Families and first-time pilots want a small camera drone that goes in a coat pocket, flies within a minute of coming out, and shows its picture on a phone. They fly it in living rooms and, on calm dry days, in gardens. They land it badly and pack it away by hand. The product is a folding camera quadcopter with a battery that comes out for charging.

It is a cheap product, so cost decides most close calls. The maker is a toy moulder with its own toolroom. Its presses do not reliably fill housing walls under 0.9 mm. Its line staff work with screwdrivers and small hand presses, and do not measure or select pieces.

The pilot must be able to aim the camera by hand. A press of the drone's own button must stop the rotors even if the software hangs.

| Need | Target or limit |
|---|---|
| Yearly volume | 300,000 |
| Folded size | at most 140 x 90 x 60 mm |
| Open, over the turning rotors | at most 310 mm either way |
| Flying mass | 95 g |
| Supply | 3.7 V, 14 W in a hover |
| Hovering time | 0.14 h (about 8 minutes) |
| Full lift | at least 1.5 times the weight; each arm bears 0.5 N of lift |
| Folding an arm | by a finger, with at most 5 N at its rotor; it stays open in flight |
| Rough landing | 10 N on one arm's end |
| Camera aim | level to straight down |
| Charging | from a 5 V micro-USB lead, within 3 hours |
| Surroundings | 0 to 40 °C, dry, household dust |

**Design reasoning**

**Lift first**

Everything hangs on how little power a hover takes. My mass tally comes to about 109 g, an estimate until the pieces are weighed and already over the 95 g asked for. I size the drive for the heavier figure: 0.109 x 9.81 / 4 = 0.27 N a rotor.

The ideal power for a given lift falls as the rotor grows, so I want the largest rotor that the plan allows. With the rotors 166 mm apart sideways and 136 mm fore and aft, a blade tip 57.7 mm from its shaft just clears the body's shoulders in plan. The rotor is 115 mm across, and the open drone covers 281 x 251 mm.

I estimate 5,800 rpm and 2.7 mN m in a hover, and 7,800 rpm and 4.9 mN m for 0.48 N at full lift. A cheap coreless motor of 8.1 x 16.7 mm stalls at about 4.8 mN m, so it cannot bring this rotor to full lift directly. A direct rotor of half the diameter would need twice the ideal power. So I gear it 5:1, with 9 teeth driving 45.

At full lift the motor turns at 39,000 rpm. It runs free at 53,000, so it has 4.8 x (1 - 39/53) = 1.27 mN m left. It needs 4.9 / (5 x 0.85) = 1.15. That is enough only while the motor itself gets 3.61 V. What cell, switches and leads lose of the 3.7 V at 9.2 A has to be worked out, and a tired cell gives less. The motor's lasting rating of 2 A gives 4.4 mN m at the rotor, after its own friction, so a hover is comfortable and full lift is for seconds only.

**Four arms in a coat pocket**

Each arm is about 75 mm from hinge to rotor. If all four fold on one level, two 12 mm beams lie side by side next to a 30 mm battery box, and the outer arm's folded blade reaches 12.8 mm from that arm's middle: 2 x (15 + 12 + 6 + 12.8) = 92 mm before any gap, and the limit is 90. So the rear arms fold forward underneath and the front arms fold back above them.

Now height is scarce. An upright motor with its shaft is 21.6 mm long, so a pod round it would be at least 8.5 mm deeper than the 13.1 mm that a motor lying flat needs. Under the rear arms, that depth would lift both layers. I lay the motor along the arm instead and turn the corner with a crown wheel. The beam is then 12 mm deep. The front arms sit 22.5 mm above the rear ones: 12 for the beam, 9.8 for the rotor and 0.7 of air.

Folded, the drone measures about 127 x 81 x 52 mm. The price is an order of folding: blades back first, then the rear arms, then the front. The drone stands on two long front legs and two tail fins, with the rear feet 4.7 mm off the ground.

**A mesh that nobody measures**

The teeth are module 0.3 and overlap by only 0.54 mm, so the shaft's end float matters. The 1.5 mm stainless shaft runs in two flanged bronze bushes. Lift pulls the crown wheel up against the lower flange, and the tooth force pushes the hub down on the upper one.

The line presses the hub home on its flange, then pushes the shaft back 0.1 mm with a pin through the hub's screw hole. That press stroke sets the float and no tolerance of the mouldings enters it. The teeth then overlap by 0.44 to 0.54 mm as drawn, with at least 0.12 mm of room at their roots. How far the tolerances of motor seat, bush boss and wheel shift that is still to be added up. The pinion is nylon and the wheel acetal, an unlike pair that can run dry. The shaft's upper end steps down to 1.3 mm, so its knurl passes the wheel and both bushes before it bites into the hub.

**Hinges, and the wires through them**

An arm narrows to a neck 7 mm deep that ends in a 9.9 mm knuckle on a 6.8 mm post. A moulded click spring would creep under lasting load, so I use a stainless leaf of 0.25 x 5.5 mm that drops into a notch at each end of the 120 degree swing. I estimate that it holds 45 mN m, against a rotor reaction of at most 6.7, while the rotor gathers speed. At the rotor that is 45 / 74.7 = 0.6 N, light for a finger. Each notch lies 2 degrees past its stop, so the leaf pulls the arm against the shell.

Two 0.7 mm leads run down the arm, are pinched in a slit, rise beside the knuckle and lie in a free loop that only bends. A keel inside the neck joins the cover's screw boss to the knuckle.

**Body, battery and camera**

The battery box runs down the middle under the flight board. The pack slides in from the tail on a two-pole plug, and a latch in its floor clicks behind the belly's edge. The cell is a 650 mAh pouch. At 3.8 A a hover lasts 0.65 / 3.8 = 0.17 h to empty, so 0.14 h uses 82% of it. With each motor held to 3 A as the rotors gather speed, the supply gives 4 x 3 + 0.35 = 12.4 A. The cell's 15 A protection and plugs that bear 15 A for seconds cover that.

The front camera turns on two trunnions between cheeks. An O-ring on each gives friction, and lugs stop it at level and at 90 degrees down. A second camera looks down through the belly to hold position. Both feed a bought video board.

The button presses a switch that holds the processor in reset. Resistors then pull the motor switches off, with no software involved. The hand that presses it reaches between bare blades whose tips run at up to 47 m/s and can cut a finger or hurt an eye. Each rotor must get a guard that keeps hands and faces off and unclips for packing, since round a 115 mm rotor it cannot fit the 90 mm limit, and the drone must carry a warning not to fly without it. I allow 10 g for all four, which has to be worked out.

**Making 300,000**

At this volume every plastic piece is injection moulded, with draft and mostly straight pulls. Shells, arms and battery case are ABS, with walls from 0.9 mm. Visor and tail light guide are clear blue PC. Hubs are nylon, and blades are polypropylene, which bends when it hits a chair leg.

Diagonal arms are alike, so two arm tools serve four corners. The covers are symmetrical, so one front and one rear tool serve both sides. Shafts are cold headed and leaves are stamped. Motors, bushes, cameras, cell, plugs and 36 thread-forming screws are bought.

**Putting it together**

Each arm is finished first: bushes, motor, shaft, hub, cover, blades, cap. The camera goes on the lower shell. The belly takes the video board, the battery plug and the rear arms, and the rear motors' plugs pass up through keyholes as the lower shell comes down. Front arms, flight board and visor follow, then the seven plugs from above, and the top shell closes it with six screws from below. An arm can be replaced by opening the shells, without soldering.

**Check against the brief**

- Volume: not shown; every piece of our own suits repeat tooling, but cavities, press hours and line hours for 300,000 a year must be planned before release.
- Folded size: 127 x 81 x 52 mm is met with the guards off; whether a coat pocket takes them as well has to be tried.
- Open size: met, 281 x 251 mm without guards, which may add 14 mm a side.
- Mass: missed, about 109 g against 95, and 119 with guards. Walls of 0.9 mm and more are the main cause. The presses allow nothing thinner, and another moulder's would not do: 24 of the roughly 60 g of plastic in my tally would have to go, and the arms must still bear a landing. Would you accept 119 g?
- Supply and hover power: 3.7 V is met; 3.7 x 3.8 = 14 W without guards is to be tested. With them the power is missed, as it grows with the weight to the power 1.5: 14 x (119 / 109)^1.5 = 16 W. Would you accept that too?
- Hovering time: to be tested with guards and an aged cell; the sum above allows it without guards, but with them it uses 82 x 16 / 14 = 94% of the cell. One that has lost 7% with age then misses it, so the drone must get lighter or take a larger cell.
- Full lift: 4 x 0.48 / 1.07 = 1.8 times the weight without guards and 4 x 0.48 / 1.17 = 1.6 with them, to be tested once the motors' voltage is known; if that is too low, the gear ratio must come down and the motors' running limit of 2.2 A go up. The arm under 0.5 N is to be tested too.
- Folding: about 0.6 N at the rotor, to be tested along with the stops under 5 N and the hold in flight.
- Rough landing: to be tested; I estimate that an arm bears 15 N. A hard crash will still break the neck. The arm can be replaced, but only by opening the shells: is that good enough for your buyers?
- Camera aim: met, 0 to 90 degrees.
- Charging: 0.65 / 0.3 = 2.2 h plus the final taper, to be tested. That is slow for 8 minutes in the air.
- Stop button: to be tested with the software halted.
- Surroundings: to be tested. The gears are covered but not sealed, and fine dust will wear them. Their life in it must be found, and the arms' vents screened if it is too short.
- Wall limit: the housing walls start at 0.9 mm, but the lead-ins at the battery bay's mouth and on the case's nose thin their edges below that, so their filling is to be tested. Both edges must be thickened to 0.9 mm, if need be at the top shell's expense.
- Labour limit: partly met; the line sets the float without measuring, but it must also glue some pieces and solder the boards' sockets and the leads of cell and eye lamps. All of these must come soldered, at a price, and press fits, screws or pins closed by a hot hand press must replace the glue; the stop button needs such a pin, as its seat is too thin for a screw and a press fit may work loose. The 1.3 mm pin drawn there ends 0.1 mm past the button's anchor and must be longer to be closed.
- In the air within a minute, with guards on and a picture on the phone: to be tested.
- Cost: not costed; pieces, tools and labour must be priced before release.

None of these changes is in the model that follows yet. Its release waits for all of them and for your answers on weight, power and the replacing of arms.

design.py (build123d, millimetres) builds the pieces and their assembly, and ends with product, the parts list, where each made piece names the folder of its shop programs. Its other words: bodies: what moves as one, the first standing still; joins: how the copies of a body hold; joints: a tree, each at 0 in the pose drawn; after: joints that move first; holds_by: the pair that keeps a setting, or hand, or load; lifted: off the floor for this move; flexible: thin and springy; stops: copies that meet at the end of a range; couples: gears, screws, belts and cables; followers: pushed along until they touch; cables: drawn only; order: each copy with the way it comes from, and how far; show: about six seconds of the product at work; comes_out: pulls right out; bends: pressed aside as the other moves; limbs: a latch, tab or flap that bends as part of its piece; yearly: how many are made in a year; spec: the ratings, loads, sizes and flows of such a product; drives: what moves each axis; tools: tool points with their payload; balances: it walks, flies, swims or balances. Part 1 of 3:

FILE: design.py
"""Folding camera quadcopter: four geared rotors on folding arms, a tilting camera and a slide-in battery."""
import math
from functools import cache

from build123d import *


# ---- Mouldings
WALL, SHELL, SKIN, STOUT = 0.9, 0.95, 1.0, 1.1          # walls: none is thinner than ABS fills
DRAFT, SLIM, LEAD_IN = 1.0, 0.6, 0.3                    # usual and least draft; chamfer of pins and bores

# ---- Thread-forming screws, which lock in their own threads, and their bosses
SMALL, SMALL_L = 1.4, 4
SMALL_PILOT, SMALL_CLEAR, SMALL_WELL = 1.1, 1.6, 3.0
LARGE, LARGE_L, TIP_ROOM = 1.7, 5, 2
LARGE_PILOT, LARGE_CLEAR, LARGE_WELL = 1.45, 1.9, 3.6
BOSS_D, TOWER_D, SOCKET_D, SOCKET_H = 3.6, 5.6, 3.8, 1.5

# ---- Axes
ROTOR_X, ROTOR_Y = 83, 68                               # each rotor from the middle
SWEEP, FOLD = 30.5, 120                                 # an open arm against the x axis, and its travel
FRONT_Z, REAR_Z = 42.2, 19.7                            # the arms' top faces
ROTOR_SET = 97                                          # hubs against their arms, at rest
TILT_Y, TILT_Z, TILT = -53.5, 20.2, 90                  # the camera's axis and travel

# ---- Arm: x from the rotor to the hinge, y toward the body when folded, z from its top face
ARM_L, ARM_OFFSET = 74.5, 5.5                           # the hinge
ARM_W, ARM_H, ARM_SLOPE = 12, 12, 0.1                   # the beam, and the fall of its top
NECK_TOP, NECK_BOTTOM, NECK_IN = -2, -9, 3
STEP_X, STEP_SKEW, STEP_RUN = 54, 0.35, 1.8             # the slanted step down to the neck
RAMP_X, RAMP_RUN = 51, 4                                # and the one under it
ARM_PLAN = [(4, -ARM_W / 2), (67, -ARM_W / 2, 6), (ARM_L, -2.6), (76.5, 1.6), (70.5, 5.5), (68, NECK_IN), (58, NECK_IN, 5), (53, ARM_W / 2), (4, ARM_W / 2)]
POD_R, POD_SHOULDER = 9.55, -0.6
RING_R, RING_W, RING_TOP, DISH_Z = 8.0, 1.5, 1.3, 0.2   # the dished ring on the pod
VENT_D, VENT_X, VENT_PITCH, VENT_Y = 3.2, 12.9, 5, 2.2  # hexagonal vents, across their corners
EAR_X, EAR_Y, EAR_D, EAR_TOP = 10.1, 7.4, 4.0, -8       # screw bosses beside the pod
RIB_D, RIB_TOP = 2.8, -3.5
POD_RIB = (6.2, 7.6, 7.5)                               # upright rib where the beam meets the pod: x from and to, and its outer face
WELL_D, WELL_DEPTH = 5.5, 1.5                           # the hub's stem sinks into the pod

# ---- Inside an arm and at its hinge
CRADLES, CRADLE_T, END_SLOT, MOTOR_FLOAT = (15.4, 25.2), 0.95, 4, 0.3
STRIP_SCREW_X, HEAD_Z, COVER_SEAT = 44, -10.9, -9.8     # the cover's screws: under their heads, and where the cover meets the bosses
ROOT_X, ROOT_ROOF, STRUT_Z = 66, 1.4, -6.2              # the neck's thicker roof, and the strut that takes the stop's force to the knuckle
STRUT = [(64.9, -5.6), (66.3, -5.6), (71.2, 0), (69.8, 0)]
# The keel runs from the cover's screw boss into the knuckle, as deep as the neck: an arm bears a landing of 15 N on its pod
KEEL = [(STRIP_SCREW_X, -0.45), (50, -0.45), (57, -1), (70.5, -1.3, 8), (74.5, 1.2), (71, 5.8), (67.5, 2.6), (67.5, 0.8, 0.8), (57, 0.6), (50, 0.45),
        (STRIP_SCREW_X, 0.45)]
KEEL_CORE = (69.4, 1.7)                                 # a pin cores the lump where keel and knuckle meet
LEAD_GATE = [(71.3, -2.85), (76.8, -0.35), (76.8, 1.8), (74.5, 1.2)]            # the neck's open end, where the motor leads are laid in
LEAD_NOTCH = [(74, -0.5), (76.8, -0.1), (76.8, 1.3), (74, 0.7)]                 # they rise through its roof, close to the knuckle and above the leaf
LEAD_D, LEAD_GRIP, LEAD_GRIP_X, LEAD_Y = 0.7, 1.3, 60, -3.1                     # a slit squeezes the pair, in the arm and again in the deck
KNUCKLE_D, HINGE_D, HINGE_PLAY, END_PLAY = 9.9, 6.8, 0.2, 0.1
HINGE_WELL = 4.4                                        # the screw's well cores the post
NOTCH_DEPTH, NOTCH_FLANK, NOTCH_LEAD = 0.45, 40, 2      # each notch lies a little past its stop, so that the leaf draws the arm home
FOLDED_NECK = [(69, 7.5), (67.4, NECK_IN), (60, NECK_IN), (57.2, 6.8), (55.2, 4.5), (53, 6.5), (45, 6.5)]      # the shells' way for a folded arm

# ---- Detent leaf: 12 N a millimetre and 4.5 N in its notch; it holds the arm with about 45 mN m
LEAF_T, LEAF_W, LEAF_R = 0.25, 5.5, 1
LEAF_BEND, LEAF_RISE, LEAF_FLAT = 45, 0.3, 7.8
LEAF_SEAT, LEAF_SEAT_H, LEAF_PLAY = 0.7, 3.1, 0.1
LEAF_FREE = 6                                           # its nose is bent so many degrees further than it sits: 0.47 of preload

# ---- Arm covers
CUP_R, FRONT_CUP, REAR_CUP = 11, -ARM_H - SHELL, -ARM_H - STOUT
COLLAR_TOP, COLLAR_END, COLLAR_PEG, COLLAR_NOTCH = -8, 2, -4.2, 4.5
STRIP_END, SIDE_PLAY = 49, 0.12
OUTLET, OUTLET_X, OUTLET_PITCH = (14, 1.9), 33.6, 3     # three slots in the strip let the motor's cooling air out
LEG_OFFSET, LEG_D, FOOT_D, LEG_R = 3.2, 10.6, 5.9, 3.8   # front leg: five-sided, across its flats, and the radius of its edges at the top
LEG_WEB = (1.4, 4.5)                                    # the web at its outer edge: reach and height
NUB_D, NUB_Z = 4.6, -15                                 # rear foot

# ---- Drive
MOTOR_D, MOTOR_L, MOTOR_NOSE_D = 8.1, 16.7, 2.5         # coreless motor 816
MOTOR_SHAFT_D, MOTOR_SHAFT_L = 1.0, 4.9
MOTOR_X, MOTOR_Z = 9.8, -6.1                            # its front face and its axis, in the arm
MOTOR_PAD = (7, 5, 1.3)                                 # foam, squeezed by a third: it holds the can up in its cradles and against turning
MODULE, PINION_TEETH, CROWN_TEETH = 0.3, 9, 45
PRESSURE, SHIFT, BACKLASH = 20, 0.3, 0.1
PINION_L, PINION_X, PINION_BORE = 4.4, 8.6, 0.95        # the knurl of the motor's shaft bites into its bore, whose floor stops the press
CROWN_IN, CROWN_OUT = 6.8, 7.9                          # radii of the teeth's ends
CROWN_TIP, CROWN_ROOT = 1.2, 1.86                       # under the motor's axis
CROWN_WEB, CROWN_HUB_D, CROWN_TOP, CROWN_BOTTOM = (-9.7, -8.8), 3.8, -8.5, -11.2
CROWN_HOLE_D = 3.2                                      # five of them lighten the web
SHAFT_D, SHAFT_L, SHAFT_SEAT = 1.5, 15.3, 1.45
SHAFT_END_D, HUB_SEAT = 1.3, 1.25                       # the hub's end is thinner: its knurl, 1.42 over the crests, passes the wheel and the bushes
SHAFT_HEAD_D, SHAFT_HEAD_H, SHAFT_POINT = 2.6, 0.6, 0.3
BUSH_D, BUSH_BORE, BUSH_L, FLANGE_D, FLANGE_H = 3, 1.54, 2, 4, 0.5
BUSH_SEAT, BUSH_BOSS_D = 2.96, 5
BUSH_BOSS_Z, UPPER_BUSH_Z = CROWN_TOP + FLANGE_H, DISH_Z - WELL_DEPTH
# The flanges hold the mesh both ways: thrust draws the wheel against the lower one, the teeth push the hub onto the upper one.
# With an anvil under the shaft's head, the hub is pressed home on that flange. The anvil drops, and a pin in the ram reaches through the screw's
# pilot and pushes the shaft back by the float, so no other size enters it.
ROTOR_FLOAT = 0.1                                       # room for a warm pod and a damp hub: the teeth work 0.44 to 0.54 deep

# ---- Rotor
STEM_D, STEM_Z, PLATE_W, PLATE_Z = 5.6, UPPER_BUSH_Z + FLANGE_H + ROTOR_FLOAT, 6.6, (3.5, 4.6)
PIVOT_R, PIVOT_D, PIVOT_PLAY, PAD_D = 6.2, 3.2, 0.25, 5
CAP_Z, CAP_W, CAP_H, CAP_FLOOR, CAP_RIB = 7.7, 7.2, 2.1, 0.9, 0.8
PIN_D, PIN_L, PIN_PLAY = 1.3, 2, 0.2                    # the pins that key the cap to the hub
EYE_D, EYE_Z, CAMBER, BLADE_FOLD = 6.6, (5.1, 7.5), 0.05, 100
ROOT_W, ROOT_L = 5.6, 3.8                               # the round pad that carries the eye out into the blade
BLADE_EDGE = 0.7                                        # blunt enough for PP to fill
# x from the pivot, trailing and leading edge y, their z, thickness
BLADE = [(2.2, -2.0, 2.0, 6.1, 6.5, 1.5), (4, -3.2, 3.4, 5.4, 6.8, 1.3), (6.5, -6.2, 5.6, 2.9, 7.3, 1.1), (10, -6.6, 7.0, 2.6, 7.6, 0.95),
         (25, -5.3, 5.6, 3.5, 7.0, 0.8), (49, -3.3, 3.3, 4.8, 6.2, 0.7), (50.9, -2.8, 2.9, 4.9, 6.1, 0.7), (51.5, -1.9, 2.1, 5.1, 5.9, 0.7)]

# ---- Body, in the product's frame
SEAM_Z, DECK_Z, STEP_Y = 40.4, 26.5, -2.5               # the top shell's rim: in front, behind, and its step
BELLY_SEAM, BELLY_Z = 14, 7
NOSE_Y, NOSE_R, TAIL_Y = -67, 95, 50
NOSE_BLEND, TAIL_BEVEL_Z = 0.8, 38.2                    # the rounded rim of the face; where the bevel of the tail's top edge runs out
SPINE_W, SPINE_SLOPE, SIDE_DRAFT = 10.4, 1.7, 2.5
BODY_PLAN = [(0, -69.6, NOSE_R), (31, -62.3), (31, -16.8), (18.6, STEP_Y), (17.1, 25, 200), (14.2, 49.4, 2)]
# y, half width, z of the widest line, of the spine, of its rim, and the shoulder's two pulls
ROOF = [(-69, 22.2, 40, 43.5, 45.0, 48.3, 46.4), (-64, 23.7, 40, 44.2, 45.6, 48.4, 46.5), (-58, 25.3, 40, 44.9, 46.1, 47.7, 45.8),
        (-50, 26.9, 40, 45.5, 46.5, 46.9, 44.9), (-40, 28.1, 40, 45.9, 46.8, 46.4, 44.4), (-28, 28.7, 40, 45.9, 46.8, 46.3, 44.2),
        (-14, 27.9, 40, 45.7, 46.6, 46.0, 44.0), (0, 24.6, 39.5, 45.3, 46.2, 45.7, 43.6), (14, 21.0, 38.5, 44.8, 45.6, 45.5, 43.4),
        (30, 18.8, 37, 43.4, 44.2, 44.5, 42.6), (42, 17.6, 35, 41.4, 42.2, 42.5, 40.6), (52, 16.4, 32, 38.8, 39.6, 39.9, 37.8)]
# y, half width, z of the keel, of the floor's edge, and the bilge's two pulls
CHIN = [(-69, 22.2, 37.3, 36.8, 33.6, 35.6), (-64, 23.7, 36.4, 35.9, 33.4, 35.2), (-58, 25.3, 34.6, 34.4, 33.0, 34.4), (-50, 26.9, 32.5, 32.5, 32.3, 33.4),
        (-40, 28.1, 31.8, 31.8, 31.8, 31.9), (-28, 28.7, 31.8, 31.8, 31.8, 31.8), (-14, 27.9, 31.8, 31.8, 31.8, 31.8), (0, 24.6, 31.8, 31.8, 31.8, 31.8)]

# ---- Details of the top shell
BUTTON_Y, BUTTON_Z, BUTTON_D, BUTTON_SLIT = -6.6, 45.6, 9, 0.35
TONGUE_W, TONGUE_L = 3.8, 8
BUTTON_RING = (3, 3.4, 0.12)                            # a fine groove in its face: radii and depth
BUTTON_STEM_D, BUTTON_GAP, ANCHOR_L, PRESS = 1.6, 0.3, 4.5, 4.6
LIGHT_Y, LIGHT_W, LIGHT_PITCH, LIGHT_BARB = 13, 1.8, 3.2, 2.4                   # tail light
LIGHT_PAD, LIGHT_PAD_Z, LIGHT_PIPE_D, LIGHT_PIPE_Z = (7.5, 13), 43.3, 2.6, 34
GILL_X, GILL_Y, GILL_Z, GILL_L, GILL_PITCH = 13.8, 5, 42.2, 4.2, 7.5
PLATE, PLATE_AT, PLATE_DEPTH = (13, 4.2), 34, 0.3                               # sunk panel in the tail

# ---- Lower shell
BOX_W, BOX_Y, BOX_R = 15.15, -45.4, 2                   # the battery box: half width, front, corners
BAY_W, BAY_Y = 14.1, -22.2
GUIDE_X, GUIDE_H, MOUTH = 12.4, 0.2, (1.2, 0.35)        # two ribs in the bay's roof hold the pack down; length and height of the mouth's lead-in
HOUSING = [(BAY_W + 0.2, 13.4), (25, 17.5), (28.6, 22), (28.6, 36, 3), (20, 47, 2), (BAY_W + 0.2, 47)]      # round a rear hinge
HOUSING_ROOF = ((18, DECK_Z), (28.8, 20.6))
SILL, FOLD_STOP = [(19, -46), (26, -46), (26, -12.5, 3), (19, -4.5)], (21, 24.5, -13.4, -12)      # at a front hinge
DECK_WINDOWS = ((23, 12, -15), (23, 22, 6), (23, 14, 40), (17, 36, 7), (9, 20, 25))             # width, length, y
# A keyhole in the deck, outside the bay: a rear motor's plug passes the wide part, and its leads are pushed into the slit
LEAD_WAY, LEAD_SLIT_Y = (BOX_W + 0.2, 17.6, 17.8, 22.6), 25.5
AIR_NOTCH, AIR_Z = (10, 7), 22.5                        # for the cooling air, in the bay's end wall: width and x; its top, and that of the ribbon's notch
NOSE_SCREW, TAIL_SCREW, BELLY_SCREW = (20, -48), (8.5, 29), (10.7, -33)
NOSE_SEAT, TAIL_SEAT = 37, 35

# ---- Belly
BELLY_DRAFT, BELLY_CHAMFER, GRIP_W, GRIP_Y = 3, (7.4, 3.4), 7, 45.7
RAIL_X, RAIL_Y = 11, (-18, 8, 34)
FIN_X, FIN_T, FIN = 10, 1.4, [(32, BELLY_Z + 0.5), (37, 0, 1.5), (42, 0, 1.5), (44, BELLY_Z + 0.5)]
SLOT_W, SLOT_L, SLOT_PITCH, SLOT_ROWS = 1.6, 14, 2.8, (0, 17)
FRONT_SLOT = (7.5, -17)                                 # a shorter row: length and y
INLET, INLET_X, INLET_Y = (2.6, 3), (2.8, 7, 11.2), -41.3                       # square vents in the sloping front
DOWN_Y, DOWN_Z = -31, 6.4                               # the downward camera's lens

# ---- Boards
BOARD_W, BOARD_Y, BOARD_R, BOARD_T = 26, (-38, 24), 1, 0.8
BOARD_Z, BOARD_REAR, BOARD_PEG_Y = 30.5, 20, -7
MOTOR_SOCKET_X, MOTOR_SOCKET_Y = 7.6, (-24.6, 14.6)
LAMP_SOCKET, WIFI_SOCKET, SUPPLY_SOCKET = (-2.1, -26.5), (2.1, -26), (0, -34)
AERIAL_PAD = (6.6, 22.2)
MOTOR_PLUG, MOTOR_PITCH = (4.2, 4.5, 1.4, 1.55), 1.2    # Pico-EZmate, two poles: width, length, height, mated height; it mates from above
SUPPLY_PLUG = (6, 4, 5, 7, 0)                           # two poles at 2 mm: length, width, height, mated height, offset from the pins
SIGNAL_PLUG = (5.5, 3.2, 4.2, 5.2, 0.45)                # PicoBlade, three poles
LAMP_PLUG, LAMP_PITCH = (6.75, *SIGNAL_PLUG[1:]), 1.25  # PicoBlade, four poles: too long for the video board's socket beside it
SWITCH, SWITCH_H, PLUNGER_D, SWITCH_TRAVEL = (4.2, 3.2, 1.8), 2.5, 2, 0.25      # tact switch PTS810
WIFI, WIFI_Y, WIFI_Z = (20, 26, 0.8), 0, 11.6           # video board
WIFI_HOLES = ((-7.5, -10.5), (7.5, -10.5))
PATCH, PATCH_Y = (6, 15, 0.3), 34                       # its aerial

# ---- Visor
EYE_X, EYE_HEIGHT = 16.3, 41
VISOR = [(8.5, -2.2, 14), (16, -4.2, 6), (21.6, -3.0, 3.0), (21.6, 3.3, 2.9), (15.6, 4.4, 4.5), (9.6, 1.3, 8)]
VISOR_T, VISOR_LIP, VISOR_PLAY, STOP_X = 2.3, 0.5, 0.15, 5
LAMP_Y, LAMP_SEAT = -61.4, 3.2                          # for a 3 mm LED

# ---- Camera
CAM_W, CAM_H, CAM_R, CAM_WALL = 18.8, 13.8, 2.4, 1.05
CAM_FRONT, CAM_SEAM, CAM_BACK = 11.5, 2.5, 7.2          # from the tilt axis
BEZEL, BEZEL_DEPTH, LENS_D = (12.6, 9.8), 0.8, 8.4
CHEEK_X, CHEEK_STEPS = 9.8, ((15, 15.2), (12.4, 16.2), (8.4, 17))               # diameter and outer face of each step
CHEEK_SCREW, TUNNEL_RISE = (12.5, 25), 1.8
LENS_L, LENS_PLAY, HOLDER, SENSOR, RIBBON_NOTCH = 4.5, 0.2, (9, 3.5), (9.4, 0.8), 7
KEY_AT, KEY_H, KEY_PLAY = 3.4, 2, 0.05                  # four ribs take a module's square holder, and level its horizon within a degree
TRUNNION_D, TRUNNION_X, O_CORD, O_SEAT = 4, 13, 1, 5.6                          # for an O-ring 4 x 1, squeezed 20%
LUG_R, LUG_D, LUG_X, CAM_SCREW_X = 5.1, 2, 11.4, 6.6

# ---- Battery case
PACK_W, PACK_Z, PACK_PLAY = 13.9, (14.1, 25.3), 0.1
PACK_WINDOW = (14, 28, 13)
BLOCK_W, BLOCK_L, GRIP_Z, GRIP_LIP = 15.3, 4, 9.7, 1    # the wider end block stands out of the tail, with the thumb grip under it

# ---- Inside the battery, its latch and its plug
BLOCK_WALL = 1.25                                       # the end block's wall at its root: both its faces have draft
PACK_NOSE, LID_NOSE = (1.7, 1), (1, 0.45)               # lead-ins under and on top of the nose: length and height
CELL, CELL_Y = (25.5, 42, 8), 16.1                      # pouch cell 802540 at its largest, with the protection circuit folded onto its end
TAPE, TAPE_Y = (18, 30, 0.8), 13                        # it cushions the cell, and lifts it clear of the latch
CHARGER, CHARGER_Y, CHARGER_Z = (21, 14.8, 0.8), -21, 16.8                      # charging board: size, front edge, underside
BULKHEAD_Z, HOLD_X, HOLD_L = 20.6, 9.8, 3.5             # the wall between board and cell; the lid's ribs on the board
SOCKET_X, USB_X, CHARGE_LAMP_Y = -5, 5, 6.9                                     # on it
CELL_PADS, THERMISTOR_PAD = ((-7.3, 10.5), (-2.7, 10.5)), (9.3, 12.9)
LATCH_Y, LATCH_W, LATCH_T, LATCH_SLIT, LATCH_LIFT = 33, 8.5, 1.2, 1, 6.2
BARB_H, BARB_L, BARB_PLAY = 1, 3.5, 0.4                 # a thumb frees it with about 4 N
CLIP_Y, CLIP_W, CLIP_L = (-14.5, 42.3), 6, 7.5
HOOK_W, HOOK, HOOK_PLAY, BAR_H = 3, 0.4, 0.15, 5
PLUG, PLUG_Z = (6, 4, 4), 19.6                          # two-pole battery connector
PLUG_PITCH, PLUG_PIN, PLUG_PIN_L = 2, 0.8, 4
PLUG_GROOVE, PLUG_FLOAT = 0.55, 0.2                     # it floats in the bay's end wall; its pointed pins find the socket's funnels from 0.7 off
PLUG_POINT, PLUG_FUNNEL, FORK_W = 0.2, 1.5, 8.2         # the belly's fork carries it while the lower shell comes down


def tan(degrees):
    return math.tan(math.radians(degrees))


def polar(r, degrees):
    return r * math.cos(math.radians(degrees)), r * math.sin(math.radians(degrees))


def arm_place(sx, sy):
    """Where the arm of that corner lies: sx is -1 on the left, sy is -1 in front."""
    return Location((sx * ROTOR_X, sy * ROTOR_Y, FRONT_Z if sy < 0 else REAR_Z), (0, 0, math.degrees(math.atan2(-sy * tan(SWEEP), -sx))))


def on_arm(sx, sy, x, y, z=0.0):
    return (arm_place(sx, sy) * Pos(x, y * sx * sy, z)).position


CORNERS = [(-1, -1), (1, 1), (1, -1), (-1, 1)]          # the first two turn anticlockwise and take the A pieces
HINGE_X, HINGE_Y, _ = on_arm(1, 1, ARM_L, ARM_OFFSET)
LEAF_NOSE, LEAF_RUN = LEAF_R + LEAF_T, ((LEAF_BEND, LEAF_RISE), (-2 * LEAF_BEND, LEAF_RISE), (LEAF_BEND, LEAF_FLAT))
LEAF_HEIGHT = (2 * LEAF_R + LEAF_T) * (1 - math.cos(math.radians(LEAF_BEND))) + LEAF_RISE * math.sin(math.radians(LEAF_BEND)) + LEAF_T
LEAF_HALF = (2 * LEAF_R + LEAF_T) * math.sin(math.radians(LEAF_BEND)) + LEAF_RISE * math.cos(math.radians(LEAF_BEND)) + LEAF_FLAT
LEAF_X = HINGE_X - KNUCKLE_D / 2 + NOTCH_DEPTH - LEAF_HEIGHT
COVER_SCREWS = [(EAR_X, -EAR_Y), (EAR_X, EAR_Y), (STRIP_SCREW_X, 0)]
ANCHOR_Y = BUTTON_Y + TONGUE_L + ANCHOR_L / 2
FRONT, SIDE = Plane.XZ, Plane.YZ                        # sketch planes: their normals are -y and +x


# ---------------------------------------------------------------- Drafted features

def contour(corners, inset=0.0):
    """A closed outline through corners (x, y) or (x, y, radius), moved inward by inset."""
    if sum(a[0] * b[1] - b[0] * a[1] for a, b in zip(corners, corners[1:] + corners[:1])) < 0:
        corners = corners[::-1]
    spots, runs = [Vector(c[0], c[1]) for c in corners], []
    for i, corner in enumerate(corners):
        u, v = (spots[i] - spots[i - 1]).normalized(), (spots[(i + 1) % len(spots)] - spots[i]).normalized()
        half = math.tan(math.atan2(u.cross(v).Z, u.dot(v)) / 2)
        tip = spots[i] + (Vector(-u.Y, u.X) - u * half) * inset
        reach = max(corner[2] - math.copysign(1, half) * inset, 0.1) * abs(half) if len(corner) > 2 else 0
        runs.append((tip - u * reach, u, tip + v * reach, reach))
    edges = []
    for (start, way, end, reach), following in zip(runs, runs[1:] + runs[:1]):
        if reach:
            edges.append(Edge.make_tangent_arc(start, way, end))
        edges.append(Edge.make_line(end, following[0]))
    return Wire(edges)


def prism(corners, z0, z1, draft=0.0, inset=0.0, at=Plane.XY):
    """The outline extruded from z0 to z1, narrowing on the way by the draft."""
    ends = [(z0, inset), (z1, inset + abs(z1 - z0) * tan(draft))]
    return Solid.make_loft([contour(corners, shrink).moved(at.location * Pos(0, 0, z)) for z, shrink in ends], ruled=True)


def peg(x, y, z0, z1, d, draft=SLIM, at=Plane.XY):
    """A round post or hole of diameter d at z0, narrowing toward z1."""
    base, length = Plane(at.from_local_coords((x, y, z0)), at.x_dir, at.z_dir * math.copysign(1, z1 - z0)), abs(z1 - z0)
    return Solid.make_cone(d / 2, d / 2 - length * tan(draft), length, base) if draft else Solid.make_cylinder(d / 2, length, base)


def spigot(x, y, z0, z1, d, draft=0.0):
    """A post that ends in a lead-in chamfer."""
    start = z1 - math.copysign(LEAD_IN, z1 - z0)
    return peg(x, y, z0, start, d, draft).fuse(peg(x, y, start, z1, d - 2 * abs(start - z0) * tan(draft), 30))


def seat_hole(x, y, z0, z1, d, draft=0.0):
    """A hole whose mouth at z0 has a lead-in chamfer."""
    return peg(x, y, z0, z1, d, draft).fuse(peg(x, y, z0, z0 + math.copysign(LEAD_IN + 0.1, z1 - z0), d + 2 * LEAD_IN * tan(30), 30))


def oblong(x0, x1, y0, y1, r=0.0):
    return [(x, y, r) if r else (x, y) for x, y in ((x0, y0), (x1, y0), (x1, y1), (x0, y1))]


def centred(w, h, r=0.0, x=0.0, y=0.0):
    return oblong(x - w / 2, x + w / 2, y - h / 2, y + h / 2, r)


def whole(half):
    """A symmetric outline from its right half."""
    return half + [(-c[0], *c[1:]) for c in half[::-1] if c[0]]


def pair(*solids):
    """Features of the right side, with their twins on the left."""
    return [*solids, *(s.mirror(Plane.YZ) for s in solids)]


def even(rows, count):
    """Rows at even steps, on curves that pass through the given ones and never overshoot them."""
    steps = [math.hypot(b[0] - a[0], max(abs(v - u) for u, v in zip(a[1:], b[1:]))) for a, b in zip(rows, rows[1:])]
    rates = [[(v - u) / h for u, v in zip(a, b)] for a, b, h in zip(rows, rows[1:], steps)]
    slopes = [rates[0], *([2 * p * q / (p + q) if p * q > 0 else 0 for p, q in zip(a, b)] for a, b in zip(rates, rates[1:])), rates[-1]]
    out = []
    for i in range(count):
        s, k = i * sum(steps) / (count - 1), 0
        while k < len(steps) - 1 and s > steps[k]:
            s, k = s - steps[k], k + 1
        t, h = s / steps[k], steps[k]
        out.append([(1 + 2 * t) * (1 - t) ** 2 * a + t * (1 - t) ** 2 * h * p + t * t * (3 - 2 * t) * b + t * t * (t - 1) * h * q
                    for a, b, p, q in zip(rows[k], rows[k + 1], slopes[k], slopes[k + 1])])
    return out


def section(y, *curves):
    """A body section at y from Bezier curves (x, z): the first crosses the middle, the others are the right side's."""
    right = [[Vector(x, y, z) for x, z in curve] for curve in curves]
    left = [[Vector(-p.X, y, p.Z) for p in curve[::-1]] for curve in right[:0:-1]]
    return Wire([Edge.make_bezier(*c) if len(c) > 2 else Edge.make_line(*c) for c in (*right, [right[-1][-1], left[0][0]], *left)])


def tower_holes(x, y, floor, seat, well=LARGE_WELL):
    """In a screw tower: the well for the head, the clearance hole, and the socket for the boss above."""
    return [peg(x, y, seat, floor, well, -SLIM), peg(x, y, seat - 1, seat + 2, LARGE_CLEAR, 0), peg(x, y, seat + WALL, seat + WALL + 4, SOCKET_D, -DRAFT)]


def screw_boss(x, y, seat, top):
    """The boss that enters a tower's socket and takes its screw."""
    return spigot(x, y, top, seat + WALL, BOSS_D + 2 * (top - seat - WALL) * tan(DRAFT), DRAFT)


def pilot(x, y, seat):
    """The pilot hole of a body screw whose head bears at seat."""
    return peg(x, y, seat, seat + LARGE_L + TIP_ROOM, LARGE_PILOT, DRAFT)


# ---------------------------------------------------------------- Hinges: what the shells carry

def hinge_levels(sy):
    """The knuckle's underside, its top and the seat of the hinge screw."""
    z = FRONT_Z if sy < 0 else REAR_Z
    return z + NECK_BOTTOM, z + NECK_TOP, z + NECK_BOTTOM + 3.5


def arm_slot(sy, z0, z1):
    """The room that the right arm's neck sweeps; its two ends are the stops."""
    hinge = Vector(HINGE_X, sy * HINGE_Y)
    opened = [on_arm(1, sy, x, -ARM_W / 2) for x in (35, 70)]
    folded = [(on_arm(1, sy, x, y) - hinge).rotate(Axis.Z, -sy * FOLD) + hinge for x, y in FOLDED_NECK]
    return prism([(p.X, p.Y) for p in (*opened, hinge, *folded)] + [(55, 0)], z0, z1, -SLIM)


def hinge_post(sy):
    """Thrust pad, post and the two seats of the detent leaf, on the shell below the knuckle."""
    low, high, _ = hinge_levels(sy)
    y, floor = sy * HINGE_Y, low - 1
    inner, end = LEAF_HALF - LEAF_SEAT, LEAF_HALF + LEAF_PLAY
    seat = [(BOX_W - 0.5, inner), (LEAF_X, inner), (LEAF_X, end), (LEAF_X + WALL, end), (LEAF_X + WALL, end + WALL), (BOX_W - 0.5, end + WALL)]
    return [peg(HINGE_X, y, floor, low - END_PLAY, KNUCKLE_D - 1, 0), spigot(HINGE_X, y, floor, high - END_PLAY, HINGE_D, SLIM),
            *(prism([(u, y + e * v) for u, v in seat], floor, low + LEAF_SEAT_H, SLIM) for e in (-1, 1))]


def hinge_cap(sy, top):
    """Screw boss, two arcs of a thrust ring in line with the open arm, and the leaf's two keepers, on the shell above the knuckle."""
    low, high, seat = hinge_levels(sy)
    y = sy * HINGE_Y
    ring = peg(HINGE_X, y, high + END_PLAY, top, KNUCKLE_D - 0.7, -DRAFT).cut(peg(HINGE_X, y, high, top + 1, KNUCKLE_D - 2.7, DRAFT))
    gap = prism([(1, -0.6), (8, -8), (8, 8), (1, 0.6)], high, top + 1, DRAFT)
    arcs = ring.cut(*(gap.moved(Location((HINGE_X, y, 0), (0, 0, sy * SWEEP + turn))) for turn in (-90, 90))).solids()
    keepers = [prism(centred(2.2, WALL, 0, LEAF_X - 0.4, y + e * (LEAF_HALF - 0.6)), low + LEAF_W - 0.1, top, -SLIM) for e in (-1, 1)]
    return [screw_boss(HINGE_X, y, seat, top), *arcs, *keepers]


# ---------------------------------------------------------------- Top shell

def blend_nose(body):
    """The body with the rim of its face rounded."""
    face = [f for f in body.faces() if f.bounding_box().max.Y < BODY_PLAN[1][1] - 1]
    edges = [e for f in face for e in f.edges()]
    rim = [e for e in edges if edges.count(e) == 1 and e.bounding_box().size.Z > 0.01]
    return body.fillet(NOSE_BLEND, rim)


@cache
def roof(inset):
    """The top shell's outer body, or the room so far inside it."""
    sections, floor = [], DECK_Z - 1.5 - inset
    for y, w, wide, spine, rim, first, second in even(ROOF, 21):
        edge, w, drop = SPINE_W + SPINE_SLOPE, w - inset * 1.03, inset * 1.04
        sections.append(section(y, [(-SPINE_W, spine - 0.15 - drop), (0, spine + 0.15 - drop), (SPINE_W, spine - 0.15 - drop)],
                                [(SPINE_W, spine - 0.15 - drop), (edge, rim - drop)],
                                [(edge, rim - drop), (edge + 0.55 * (w - edge), first - drop), (w - 0.15, second - 0.7 * drop), (w, wide)],
                                [(w, wide), (w + 0.3, floor)]))
    plan = [(x, y - 0.3 * inset * (y > 40), *r) for x, y, *r in BODY_PLAN]
    bevel = prism([(TAIL_Y + 9, TAIL_BEVEL_Z - 9), (TAIL_Y + 9, TAIL_BEVEL_Z + 9), (TAIL_Y - 9, TAIL_BEVEL_Z + 9)], -30, 30, inset=-inset, at=SIDE)
    body = Solid.make_loft(sections).intersect(prism(whole(plan), SEAM_Z - 20, SEAM_Z + 12, SIDE_DRAFT, inset - 20 * tan(SIDE_DRAFT))).solid()
    return (body if inset else blend_nose(body)).cut(bevel).solid()


def below_seam(shift=0.0):
    """All that lies under the top shell's stepped rim."""
    return prism([(-90, 0), (90, 0), (90, DECK_Z + shift), (STEP_Y + 0.4 + shift, DECK_Z + shift), (STEP_Y + 0.1 + shift, SEAM_Z + shift),
                  (-90, SEAM_Z + shift)], -60, 60, at=SIDE)


def visor_opening():
    return prism(whole([(x, EYE_HEIGHT + z, r) for x, z, r in VISOR]), -NOSE_Y - 4.5, -NOSE_Y + 3, inset=-VISOR_PLAY, at=FRONT)


def fishbone():
    """The tail light's outline: a stripe with three barbs a side."""
    half = [(0, LIGHT_Y - 5.4)]
    for y in (LIGHT_Y + (k - 1) * LIGHT_PITCH for k in range(3)):
        half += [(LIGHT_W / 2, y - 1.3), (LIGHT_BARB, y + 0.1), (LIGHT_BARB, y + 1.2), (LIGHT_W / 2, y + 0.2)]
    return whole(half[:1] + half[2:] + [(LIGHT_W / 2, LIGHT_Y + 5)])


def gills():
    """Three vents on each rear shoulder."""
    return pair(*(prism(centred(10, GILL_L, 0.5, GILL_X + 5 - 0.2 * k, GILL_Y + k * GILL_PITCH), GILL_Z - 0.4 * k, 48, -3) for k in range(3)))


def key_outline(grow=0.0):
    """The power button seen from above: a disc on a tongue."""
    with BuildSketch() as key:
        with Locations((0, BUTTON_Y)):
            Circle(BUTTON_D / 2 + grow)
            Rectangle(TONGUE_W + 2 * grow, TONGUE_L + grow / 4, align=(Align.CENTER, Align.MIN))
    return key.sketch


def tail_plate(out=3.0):
    """The sunk panel in the tail."""
    face = Plane((0, BODY_PLAN[-1][1] + (SEAM_Z - PLATE_AT) * tan(SIDE_DRAFT), PLATE_AT), (-1, 0, 0), (0, 1, tan(SIDE_DRAFT)))
    return prism(centred(*PLATE, 0.5), -PLATE_DEPTH, out, -5, at=face)


def make_top_shell():
    top, stop_y = 50, NOSE_Y + VISOR_T + 0.2
    screws = [(*NOSE_SCREW, NOSE_SEAT), (*TAIL_SCREW, TAIL_SEAT)]
    with BuildPart() as shell:
        add(roof(0))
        add([roof(SHELL), below_seam(), visor_opening()], mode=Mode.SUBTRACT)
        # Bosses, hinge caps, visor stops, and the pad for button and light guide
        inside = pair(*hinge_cap(-1, top), *(screw_boss(*screw, top) for screw in screws),
                      prism(oblong(STOP_X - 0.5, STOP_X + 0.5, stop_y, stop_y + 3), SEAM_Z + 0.3, top, -SLIM))
        inside += [prism(oblong(-LIGHT_PAD[0] / 2, LIGHT_PAD[0] / 2, BUTTON_Y + TONGUE_L - 0.5, LIGHT_Y + LIGHT_PAD[1] / 2, 1), LIGHT_PAD_Z, top, -DRAFT),
                   peg(0, ANCHOR_Y, LIGHT_PAD_Z - 1.2, top, PIN_D, 0)]
        add([solid for feature in inside for solid in feature.intersect(roof(SHELL / 2)).solids()])
        add(pair(pilot(HINGE_X, -HINGE_Y, hinge_levels(-1)[2]), *(pilot(*s) for s in screws)), mode=Mode.SUBTRACT)
        add([*gills(), tail_plate(), prism(fishbone(), LIGHT_PAD_Z - 0.5, top, inset=-0.1)], mode=Mode.SUBTRACT)
        extrude(Pos(0, 0, LIGHT_PAD_Z - 0.5) * key_outline(BUTTON_SLIT), amount=5, mode=Mode.SUBTRACT)
    return shell.part


def make_power_button():
    root = BUTTON_Y + TONGUE_L
    with BuildPart() as button:
        extrude(Pos(0, 0, BUTTON_Z) * key_outline(), amount=-STOUT)
        # The tongue steps down to an anchor under the shell, and a stem reaches the switch
        add([prism(oblong(-TONGUE_W / 2, TONGUE_W / 2, root - STOUT, root), LIGHT_PAD_Z, BUTTON_Z - STOUT),
             prism(oblong(-TONGUE_W / 2, TONGUE_W / 2, root - STOUT, root + ANCHOR_L), LIGHT_PAD_Z, LIGHT_PAD_Z - STOUT),
             peg(0, BUTTON_Y, BOARD_Z + BOARD_T + SWITCH_H + BUTTON_GAP, BUTTON_Z - STOUT, BUTTON_STEM_D, -DRAFT),
             peg(0, BUTTON_Y, BUTTON_Z, BUTTON_Z + 0.2, 1.4, 30)])
        add(peg(0, ANCHOR_Y, LIGHT_PAD_Z, LIGHT_PAD_Z - STOUT, PIN_D + PIN_PLAY, 0), mode=Mode.SUBTRACT)
        with BuildSketch(Plane.XY.offset(BUTTON_Z)):
            with Locations((0, BUTTON_Y)):
                Circle(BUTTON_RING[1])
                Circle(BUTTON_RING[0], mode=Mode.SUBTRACT)
        extrude(amount=-BUTTON_RING[2], mode=Mode.SUBTRACT)
    return button.part


def make_light_guide():
    with BuildPart() as guide:
        with BuildSketch(Plane.XY.offset(LIGHT_PAD_Z)):
            with Locations((0, LIGHT_Y)):
                RectangleRounded(LIGHT_PAD[0] - 0.4, LIGHT_PAD[1] - 0.4, 1)
        extrude(amount=-STOUT)
        add(prism(fishbone(), LIGHT_PAD_Z, LIGHT_PAD_Z + 1.5))
        add(peg(0, LIGHT_Y, LIGHT_PAD_Z - STOUT, LIGHT_PIPE_Z, LIGHT_PIPE_D, 2))      # light pipe down to the board's lamp
    return guide.part


def make_visor():
    outline = whole([(x, EYE_HEIGHT + z, r) for x, z, r in VISOR])
    behind = lambda depth, top=50: peg(0, NOSE_Y + NOSE_R, 30, top, 2 * (NOSE_R - depth), 0)
    with BuildPart() as visor:
        add(prism(outline, -NOSE_Y - 6, -NOSE_Y + 1, at=FRONT).intersect(behind(-0.1)))
        add(prism(outline, -NOSE_Y - 6, -NOSE_Y + 1, inset=-VISOR_LIP,
                  at=FRONT).intersect(behind(SKIN + 0.3, EYE_HEIGHT + 1.6)))      # lip behind the shells' rims
        add(behind(VISOR_T), mode=Mode.SUBTRACT)
        add(pair(peg(EYE_X, EYE_HEIGHT, -LAMP_Y, -LAMP_Y + 3, 5.2, -DRAFT, FRONT)))                                 # lamp sockets
        for side in (-1, 1):
            with BuildSketch(FRONT.offset(-NOSE_Y - 0.4)):
                with Locations((side * (EYE_X - 1.2), EYE_HEIGHT)):
                    Ellipse(5.6, 3.7)
            with BuildSketch(FRONT.offset(-NOSE_Y - 2.4)):
                with Locations((side * EYE_X, EYE_HEIGHT)):
                    Ellipse(2.3, 2.1)
            loft(mode=Mode.SUBTRACT)
        add(pair(peg(EYE_X, EYE_HEIGHT, -LAMP_Y, -NOSE_Y, LAMP_SEAT, 0, FRONT)), mode=Mode.SUBTRACT)
    return visor.part


# ---------------------------------------------------------------- Lower shell and belly

@cache
def chin(inset):
    """The outer body under the nose and the front hinges, or the room so far inside it."""
    sections, wide = [], SEAM_Z + 0.4
    for y, w, keel, floor, first, second in even(CHIN, 15):
        edge, w, lift = SPINE_W - 1, w - inset * 1.03, inset * (1.06 if y < -47 else 1.0)
        pull = min(0.55 + (y - CHIN[0][0]) * 0.016, 0.98)
        sections.append(section(y, [(-edge, floor + lift), (0, 2 * keel - floor + lift), (edge, floor + lift)],
                                [(edge, floor + lift), (edge + pull * (w - edge), first + lift), (w - 0.15, second + 0.7 * lift), (w, wide)],
                                [(w, wide), (w + 0.1, wide + 2 + inset)]))
    plan = BODY_PLAN[:3] + [(BODY_PLAN[3][0] - 0.7, STEP_Y + 0.8)] if not inset else BODY_PLAN[:4]
    body = Solid.make_loft(sections).intersect(prism(whole(plan), SEAM_Z + 5, SEAM_Z - 12, SIDE_DRAFT, inset - 5 * tan(SIDE_DRAFT))).solid()
    return body if inset else blend_nose(body)


def over_housing(drop=0.0):
    """All that lies above the sloping roof of the right rear hinge's housing."""
    (x0, z0), (x1, z1) = HOUSING_ROOF
    return prism([(0, z0 - drop), (x0, z0 - drop), (x1, z1 - drop), (70, z1 - drop), (70, 45), (0, 45)], -10, -60, at=FRONT)


def above_seam(sink=0.0):
    """All that lies over the lower shell's stepped rim and deck."""
    return prism([(-90, SEAM_Z), (STEP_Y, SEAM_Z), (STEP_Y + 0.3, DECK_Z), *([(STEP_Y + 0.3, DECK_Z - sink)] if sink else []), (90, DECK_Z - sink), (90, 70),
                  (-90, 70)], -60, 60, at=SIDE)


def box_plan(end):
    return whole([(BOX_W, BOX_Y, BOX_R), (BOX_W, end)])


def lead_way():
    x0, x1, y0, y1 = LEAD_WAY
    keyhole = [(x0, y0, 0.4), (x1, y0, 0.4), (x1, y1, 0.4), (x0 + LEAD_GRIP, y1 + 0.8, 0.5), (x0 + LEAD_GRIP, LEAD_SLIT_Y, 0.6), (x0, LEAD_SLIT_Y, 0.6)]
    return prism(keyhole, DECK_Z, DECK_Z - 1.5, -SLIM)


def plug_notch(z0, z1):
    """The room of the battery plug's neck in the bay's end wall."""
    return prism(centred(PLUG[0] - 2 * (PLUG_GROOVE - PLUG_FLOAT), 4, 0, SOCKET_X, BAY_Y - 0.6), z0, z1, -SLIM)


def cheek_pilots():
    return pair(peg(*CHEEK_SCREW, -BOX_Y + 1, -BOX_Y - SMALL_L, SMALL_PILOT, 0, FRONT))

def make_lower_shell():
    under_deck, mid_deck, chin_z = DECK_Z - WALL, DECK_Z - WALL / 2, CHIN[-1][2]
    low, _, seat = hinge_levels(-1)
    _, rear_high, rear_seat = hinge_levels(1)
    bay = lambda y0, y1: whole([(BAY_W, y0, 1), (BAY_W, y1)])
    bx, by = BELLY_SCREW
    with BuildPart() as shell:
        # Chin, battery box, and the ledge that carries the top shell's tail
        add(chin(0))
        add(prism(box_plan(TAIL_Y - 0.1), BELLY_SEAM, chin_z + 0.6, -SLIM))
        add(prism(whole([(BODY_PLAN[3][0] + 0.1, STEP_Y - WALL), (BODY_PLAN[3][0] + 0.1, STEP_Y + 1)]), SEAM_Z, under_deck, SLIM))
        add(prism(whole([(BODY_PLAN[3][0], STEP_Y + 0.2), *BODY_PLAN[4:]]), DECK_Z, under_deck, inset=(DECK_Z - SEAM_Z) * tan(SIDE_DRAFT))
            .intersect(prism(oblong(-30, 30, STEP_Y + 0.3, TAIL_Y - 0.5), 20, 30)))
        add(above_seam(), mode=Mode.SUBTRACT)
        add([chin(SHELL), visor_opening(), *pair(arm_slot(-1, low - 0.35, SEAM_Z + 1))], mode=Mode.SUBTRACT)
        # Sill under each front arm, and the rib that stops it when folded
        add(pair(prism(SILL, low - 0.35, chin_z - 0.1, DRAFT).intersect(arm_slot(-1, low - 0.35, chin_z - 1)).solid(),
                 prism(oblong(*FOLD_STOP), chin_z - 0.1, low + 3, DRAFT).cut(arm_slot(-1, low - 0.35, SEAM_Z))))
        # Housings of the rear hinges
        housing = prism(HOUSING, BELLY_SEAM, DECK_Z, -SLIM).cut(over_housing())
        room = prism(HOUSING, BELLY_SEAM - 1, DECK_Z, SLIM, WALL).cut(over_housing(1.03), prism(box_plan(60), BELLY_SEAM - 2, 30, -SLIM, 0.02))
        housing = housing.cut(room, arm_slot(1, rear_high + 0.3, BELLY_SEAM - 1))
        add(pair(housing, *(feature.cut(over_housing(0.5)) for feature in hinge_cap(1, DECK_Z))))
        # Battery bay, the shaft ahead of it, and the room above the deck
        add([prism(bay(BAY_Y, 60), under_deck, BELLY_SEAM - 1, -SLIM), prism(bay(BOX_Y + 1.1, BAY_Y - 1.2), mid_deck, BELLY_SEAM - 1, -SLIM),
             prism(bay(BOX_Y + 1.1, BAY_Y - 1.2), mid_deck, DECK_Z + 0.5, -SLIM),
             prism(bay(BOX_Y + 1.1, 0), DECK_Z, SEAM_Z + 1, -SLIM, -0.15)], mode=Mode.SUBTRACT)
        # Hinge posts, screw towers, board posts, visor stops and the cheeks' screw blocks
        stop_y = NOSE_Y + VISOR_T + 0.2
        standing = [peg(*NOSE_SCREW, NOSE_SEAT + WALL + SOCKET_H, 30, TOWER_D, -SLIM),
                    prism(oblong(STOP_X - 0.5, STOP_X + 0.5, stop_y, stop_y + 3), SEAM_Z - 0.3, 30, -SLIM)]
        add(pair(*hinge_post(-1), *(solid for feature in standing for solid in feature.intersect(chin(SHELL / 2)).solids())))
        post = [feature for end in (BOARD_Z, BELLY_SEAM)
                for feature in (peg(bx, by, mid_deck, end, BOSS_D), prism(oblong(bx, BAY_W + 0.7, by - 0.55, by + 0.55), mid_deck, end, SLIM))]
        block = oblong(CHEEK_SCREW[0] - 1.7, BAY_W + 0.6, BOX_Y + 0.5, BOX_Y + 5)
        add(pair(peg(*TAIL_SCREW, TAIL_SEAT + WALL + SOCKET_H, mid_deck, TOWER_D, -SLIM), peg(bx, BOARD_REAR, BOARD_Z, mid_deck, BOSS_D, -SLIM),
                 peg(bx, BOARD_PEG_Y, BOARD_Z, mid_deck, 2, -SLIM),
                 *post, prism(block, mid_deck, CHEEK_SCREW[1] + 1.7, SLIM), prism(block, mid_deck, CHEEK_SCREW[1] - 1.7, SLIM)))
        add(pair(*tower_holes(HINGE_X, -HINGE_Y, 30, seat, HINGE_WELL), *tower_holes(*NOSE_SCREW, 30, NOSE_SEAT), *tower_holes(*TAIL_SCREW, under_deck - 1, TAIL_SEAT),
                 pilot(HINGE_X, HINGE_Y, rear_seat), pilot(bx, by, BELLY_SEAM - WALL), lead_way(),
                 *(peg(bx, y, BOARD_Z, BOARD_Z - SMALL_L, SMALL_PILOT, 0) for y in (by, BOARD_REAR))), mode=Mode.SUBTRACT)
        add([prism(centred(w, length, 2, 0, y), under_deck, DECK_Z) for w, length, y in DECK_WINDOWS], mode=Mode.SUBTRACT)
        # The bay's two guide ribs and the lead-in of its mouth
        run, rise = MOUTH
        guide = [(BAY_Y - 0.5, mid_deck), (BAY_Y - 0.5, under_deck - GUIDE_H), (TAIL_Y - 6, under_deck - GUIDE_H), (TAIL_Y - 2, under_deck + 0.1), (TAIL_Y - 2, mid_deck)]
        add(pair(prism(guide, GUIDE_X - 0.5, GUIDE_X + 0.5, at=SIDE)))
        add(prism([(TAIL_Y - 2 * run, under_deck - rise), (TAIL_Y + 0.1, under_deck + rise), (TAIL_Y + 0.1, under_deck - rise)], -BAY_W, BAY_W, at=SIDE),
            mode=Mode.SUBTRACT)
        # Notches for the battery plug, the belly's fork, the cooling air and the camera's ribbon
        add([plug_notch(PLUG_Z + PLUG[2] / 2 - PLUG_GROOVE + PLUG_FLOAT, PLUG_Z - 1),
             prism(centred(FORK_W + 0.3, 4, 0, SOCKET_X, BAY_Y - 0.6), PLUG_Z, BELLY_SEAM - 1, -SLIM),
             prism(centred(AIR_NOTCH[0], 4, 0, AIR_NOTCH[1], BAY_Y - 0.6), AIR_Z, BELLY_SEAM - 1, -SLIM),
             prism(centred(CAM_W - 3, 4, 0, 0, BOX_Y), AIR_Z, BELLY_SEAM - 1, -DRAFT), *cheek_pilots()], mode=Mode.SUBTRACT)
    return shell.part


def belly_tub(inset):
    """The belly's outer body, or the room so far inside it."""
    plan = whole([(BOX_W, BOX_Y, BOX_R), (BOX_W, TAIL_Y - 0.1), (GRIP_W, TAIL_Y - 0.1), (GRIP_W, GRIP_Y, 1)])
    run, rise = BELLY_CHAMFER
    lift = inset * math.hypot(run, rise) / run
    keel = prism([(BOX_Y - run, BELLY_Z + 2 * rise + lift), (BOX_Y + 2 * run, BELLY_Z - rise + lift), (BOX_Y - run, BELLY_Z - rise)], -20, 20, at=SIDE)
    return prism(plan, BELLY_SEAM + inset, BELLY_Z + inset, BELLY_DRAFT, inset * (1 - tan(BELLY_DRAFT))).cut(keel)


def lens_keys(seat, root, reach, at=Plane.XY):
    """Four ribs that stand from root to past a camera module's seat, with the room of its square holder between them."""
    way, w = math.copysign(1, seat - root), HOLDER[0] + 2 * KEY_PLAY
    pocket = prism(centred(w, w), seat, seat + way * (KEY_H + 1), -SLIM, at=at)
    return [prism(oblong(u * KEY_AT - WALL / 2, u * KEY_AT + WALL / 2, v * 2.5, v * reach), seat + way * KEY_H, root, -SLIM, at=at).cut(pocket)
            for u in (-1, 1) for v in (-1, 1)]


def inlets():
    return pair(*(prism(centred(*INLET, 0.3, x, INLET_Y), BELLY_Z, BELLY_SEAM - 2, -DRAFT) for x in INLET_X))


def make_belly():
    low, _, seat = hinge_levels(1)
    floor, (bx, by) = BELLY_Z + WALL / 2, BELLY_SCREW
    with BuildPart() as belly:
        add(belly_tub(0))
        housing = prism(HOUSING, BELLY_SEAM, low - 1.4, BELLY_DRAFT)
        room = prism(HOUSING, BELLY_SEAM + 1, low - 0.4, BELLY_DRAFT, WALL).cut(prism(box_plan(60), BELLY_SEAM + 2, 5, -SLIM))
        add(pair(housing.cut(room, arm_slot(1, low - 0.4, BELLY_SEAM + 1))))
        add(belly_tub(WALL), mode=Mode.SUBTRACT)
        # Tail fins
        fin = prism(FIN, FIN_X - 2, FIN_X + 2, at=SIDE).intersect(prism(centred(FIN_T, 30, 0, FIN_X, 38), floor, -1, 1.5))
        add(pair(fin.solid()))
        # Hinge posts, ribs under the battery, screw towers, the plug's fork and the seats of camera and radio
        add(pair(*hinge_post(1), *(prism(oblong(RAIL_X, BOX_W - 0.65, y - WALL / 2, y + WALL / 2), BELLY_SEAM, floor, -SLIM) for y in RAIL_Y),
                 peg(bx, by, BELLY_SEAM, floor, TOWER_D, -SLIM),
                 prism(oblong(bx, BOX_W - 0.65, by - 2.2, by + 2.2), BELLY_SEAM, floor, -SLIM)))
        fork, fork_x = prism(centred(FORK_W, SKIN, 0, SOCKET_X, BAY_Y - 0.65), PLUG_Z - 0.1, floor, -SLIM), SOCKET_X - FORK_W / 2
        add([fork.cut(plug_notch(PLUG_Z - PLUG[2] / 2 + PLUG_GROOVE - PLUG_FLOAT, PLUG_Z)),
             prism(oblong(fork_x - 0.1, fork_x + 0.8, BAY_Y - 4, BAY_Y - 0.6), PLUG_Z - PLUG[2] / 2 - 0.5, floor, -SLIM),
             *lens_keys(DOWN_Z + LENS_L, floor, 5.9, Plane((0, DOWN_Y, 0), (0, 1, 0), (0, 0, 1))),
             peg(0, DOWN_Y, DOWN_Z + LENS_L, floor, LENS_D + 2.2, -SLIM), peg(0, DOWN_Y, floor, DOWN_Z - 0.4, LENS_D + 2.2),
             peg(0, sum(SLOT_ROWS) / 2, WIFI_Z, floor, 2, -SLIM), *(peg(x, WIFI_Y + y, WIFI_Z, floor, BOSS_D, -SLIM) for x, y in WIFI_HOLES)])
        add([*pair(*tower_holes(HINGE_X, HINGE_Y, 5, seat, HINGE_WELL), *tower_holes(bx, by, 5, BELLY_SEAM - WALL)[:2], peg(*TAIL_SCREW, 5, 9, LARGE_WELL, 0)),
             peg(0, DOWN_Y, DOWN_Z - 1, DOWN_Z + LENS_L + 1, LENS_D + LENS_PLAY, -SLIM),
             *(peg(x, WIFI_Y + y, WIFI_Z, BELLY_Z + 0.9, SMALL_PILOT, 0) for x, y in WIFI_HOLES)], mode=Mode.SUBTRACT)
        add(inlets(), mode=Mode.SUBTRACT)
        # Cooling slots
        with BuildSketch(Plane.XY.offset(BELLY_Z)):
            with Locations(*((0, y) for y in SLOT_ROWS)):
                with GridLocations(SLOT_PITCH, 0, 9, 1):
                    SlotOverall(SLOT_L, SLOT_W, rotation=90)
            with Locations((0, FRONT_SLOT[1])):
                with GridLocations(SLOT_PITCH, 0, 7, 1):
                    SlotOverall(FRONT_SLOT[0], SLOT_W, rotation=90)
        extrude(amount=WALL, mode=Mode.SUBTRACT)
    return belly.part


# ---------------------------------------------------------------- Arms

@cache
def arm_form(inset):
    """Pod, beam and neck of an arm, or the room so far inside them."""
    bottom, skew = -ARM_H - 2 * inset, Plane((STEP_X, 0, 0), (1, STEP_SKEW, 0), (STEP_SKEW, -1, 0))
    beam = prism(ARM_PLAN, bottom, 2, DRAFT, inset * (1 - 2 * tan(DRAFT)))
    crown = prism([(-9, -9 * ARM_SLOPE - inset), (9, 9 * ARM_SLOPE - inset), (9, 5), (-9, 5)], 0, 90, at=SIDE)
    step = prism([(-STEP_RUN - 0.6 * inset, -NECK_TOP - inset), (STEP_RUN - 0.6 * inset, NECK_TOP - inset), (40, NECK_TOP - inset), (40, 5),
                  (-STEP_RUN - 0.6 * inset, 5)], -30, 30, at=skew)
    pod = peg(0, 0, bottom, POD_SHOULDER - inset, 2 * (POD_R - inset * (1 - 2 * tan(DRAFT))), DRAFT)
    return beam.cut(crown, step).fuse(pod, peg(0, 0, -ARM_H / 2, DISH_Z - inset, 2 * (RING_R - inset - 0.1), DRAFT)).clean()


def below_arm(lift=0.0):
    """All that lies under the rim of the arm's walls."""
    skew = Plane((RAMP_X, 0, 0), (1, STEP_SKEW, 0), (STEP_SKEW, -1, 0))
    return prism([(-120, -ARM_H + lift), (0, -ARM_H + lift), (RAMP_RUN, NECK_BOTTOM + lift), (80, NECK_BOTTOM + lift), (80, -60),
                  (-120, -60)], -80, 80, at=skew)


def lead_gate():
    return prism(LEAD_GATE, NECK_TOP - ROOT_ROOF, NECK_BOTTOM - 1, -SLIM)


def lead_notch():
    return prism(LEAD_NOTCH, NECK_TOP - ROOT_ROOF - 0.5, NECK_TOP, DRAFT).cut(peg(ARM_L, ARM_OFFSET, NECK_BOTTOM, NECK_TOP + 1, KNUCKLE_D + 0.1))


def ear_notches():
    """Under the arm's two screw bosses: room for the cover's ears."""
    return [prism(centred(EAR_D + 2 * SIDE_PLAY, 7, 0, EAR_X, side * EAR_Y), COVER_SEAT, -ARM_H - 1, -DRAFT) for side in (-1, 1)]


def knuckle_bore():
    return seat_hole(ARM_L, ARM_OFFSET, NECK_BOTTOM, NECK_TOP + 1, HINGE_D + HINGE_PLAY, SLIM)


def upper_seat():
    """The well round the hub's stem, and the bush's seat in its floor."""
    return peg(0, 0, DISH_Z, UPPER_BUSH_Z, WELL_D, 3).fuse(seat_hole(0, 0, UPPER_BUSH_Z, UPPER_BUSH_Z - BUSH_L, BUSH_SEAT))


def motor_room(x0, x1, d, way):
    """A round seat on the motor's axis that opens upward (1) or downward (-1)."""
    r = d / 2
    return peg(0, MOTOR_Z, x0, x1, d, 0, SIDE).fuse(prism([(-r, MOTOR_Z), (r, MOTOR_Z), (r + 0.15, MOTOR_Z + 8 * way), (-r - 0.15, MOTOR_Z + 8 * way)],
                                                          x0, x1, at=SIDE)).clean()
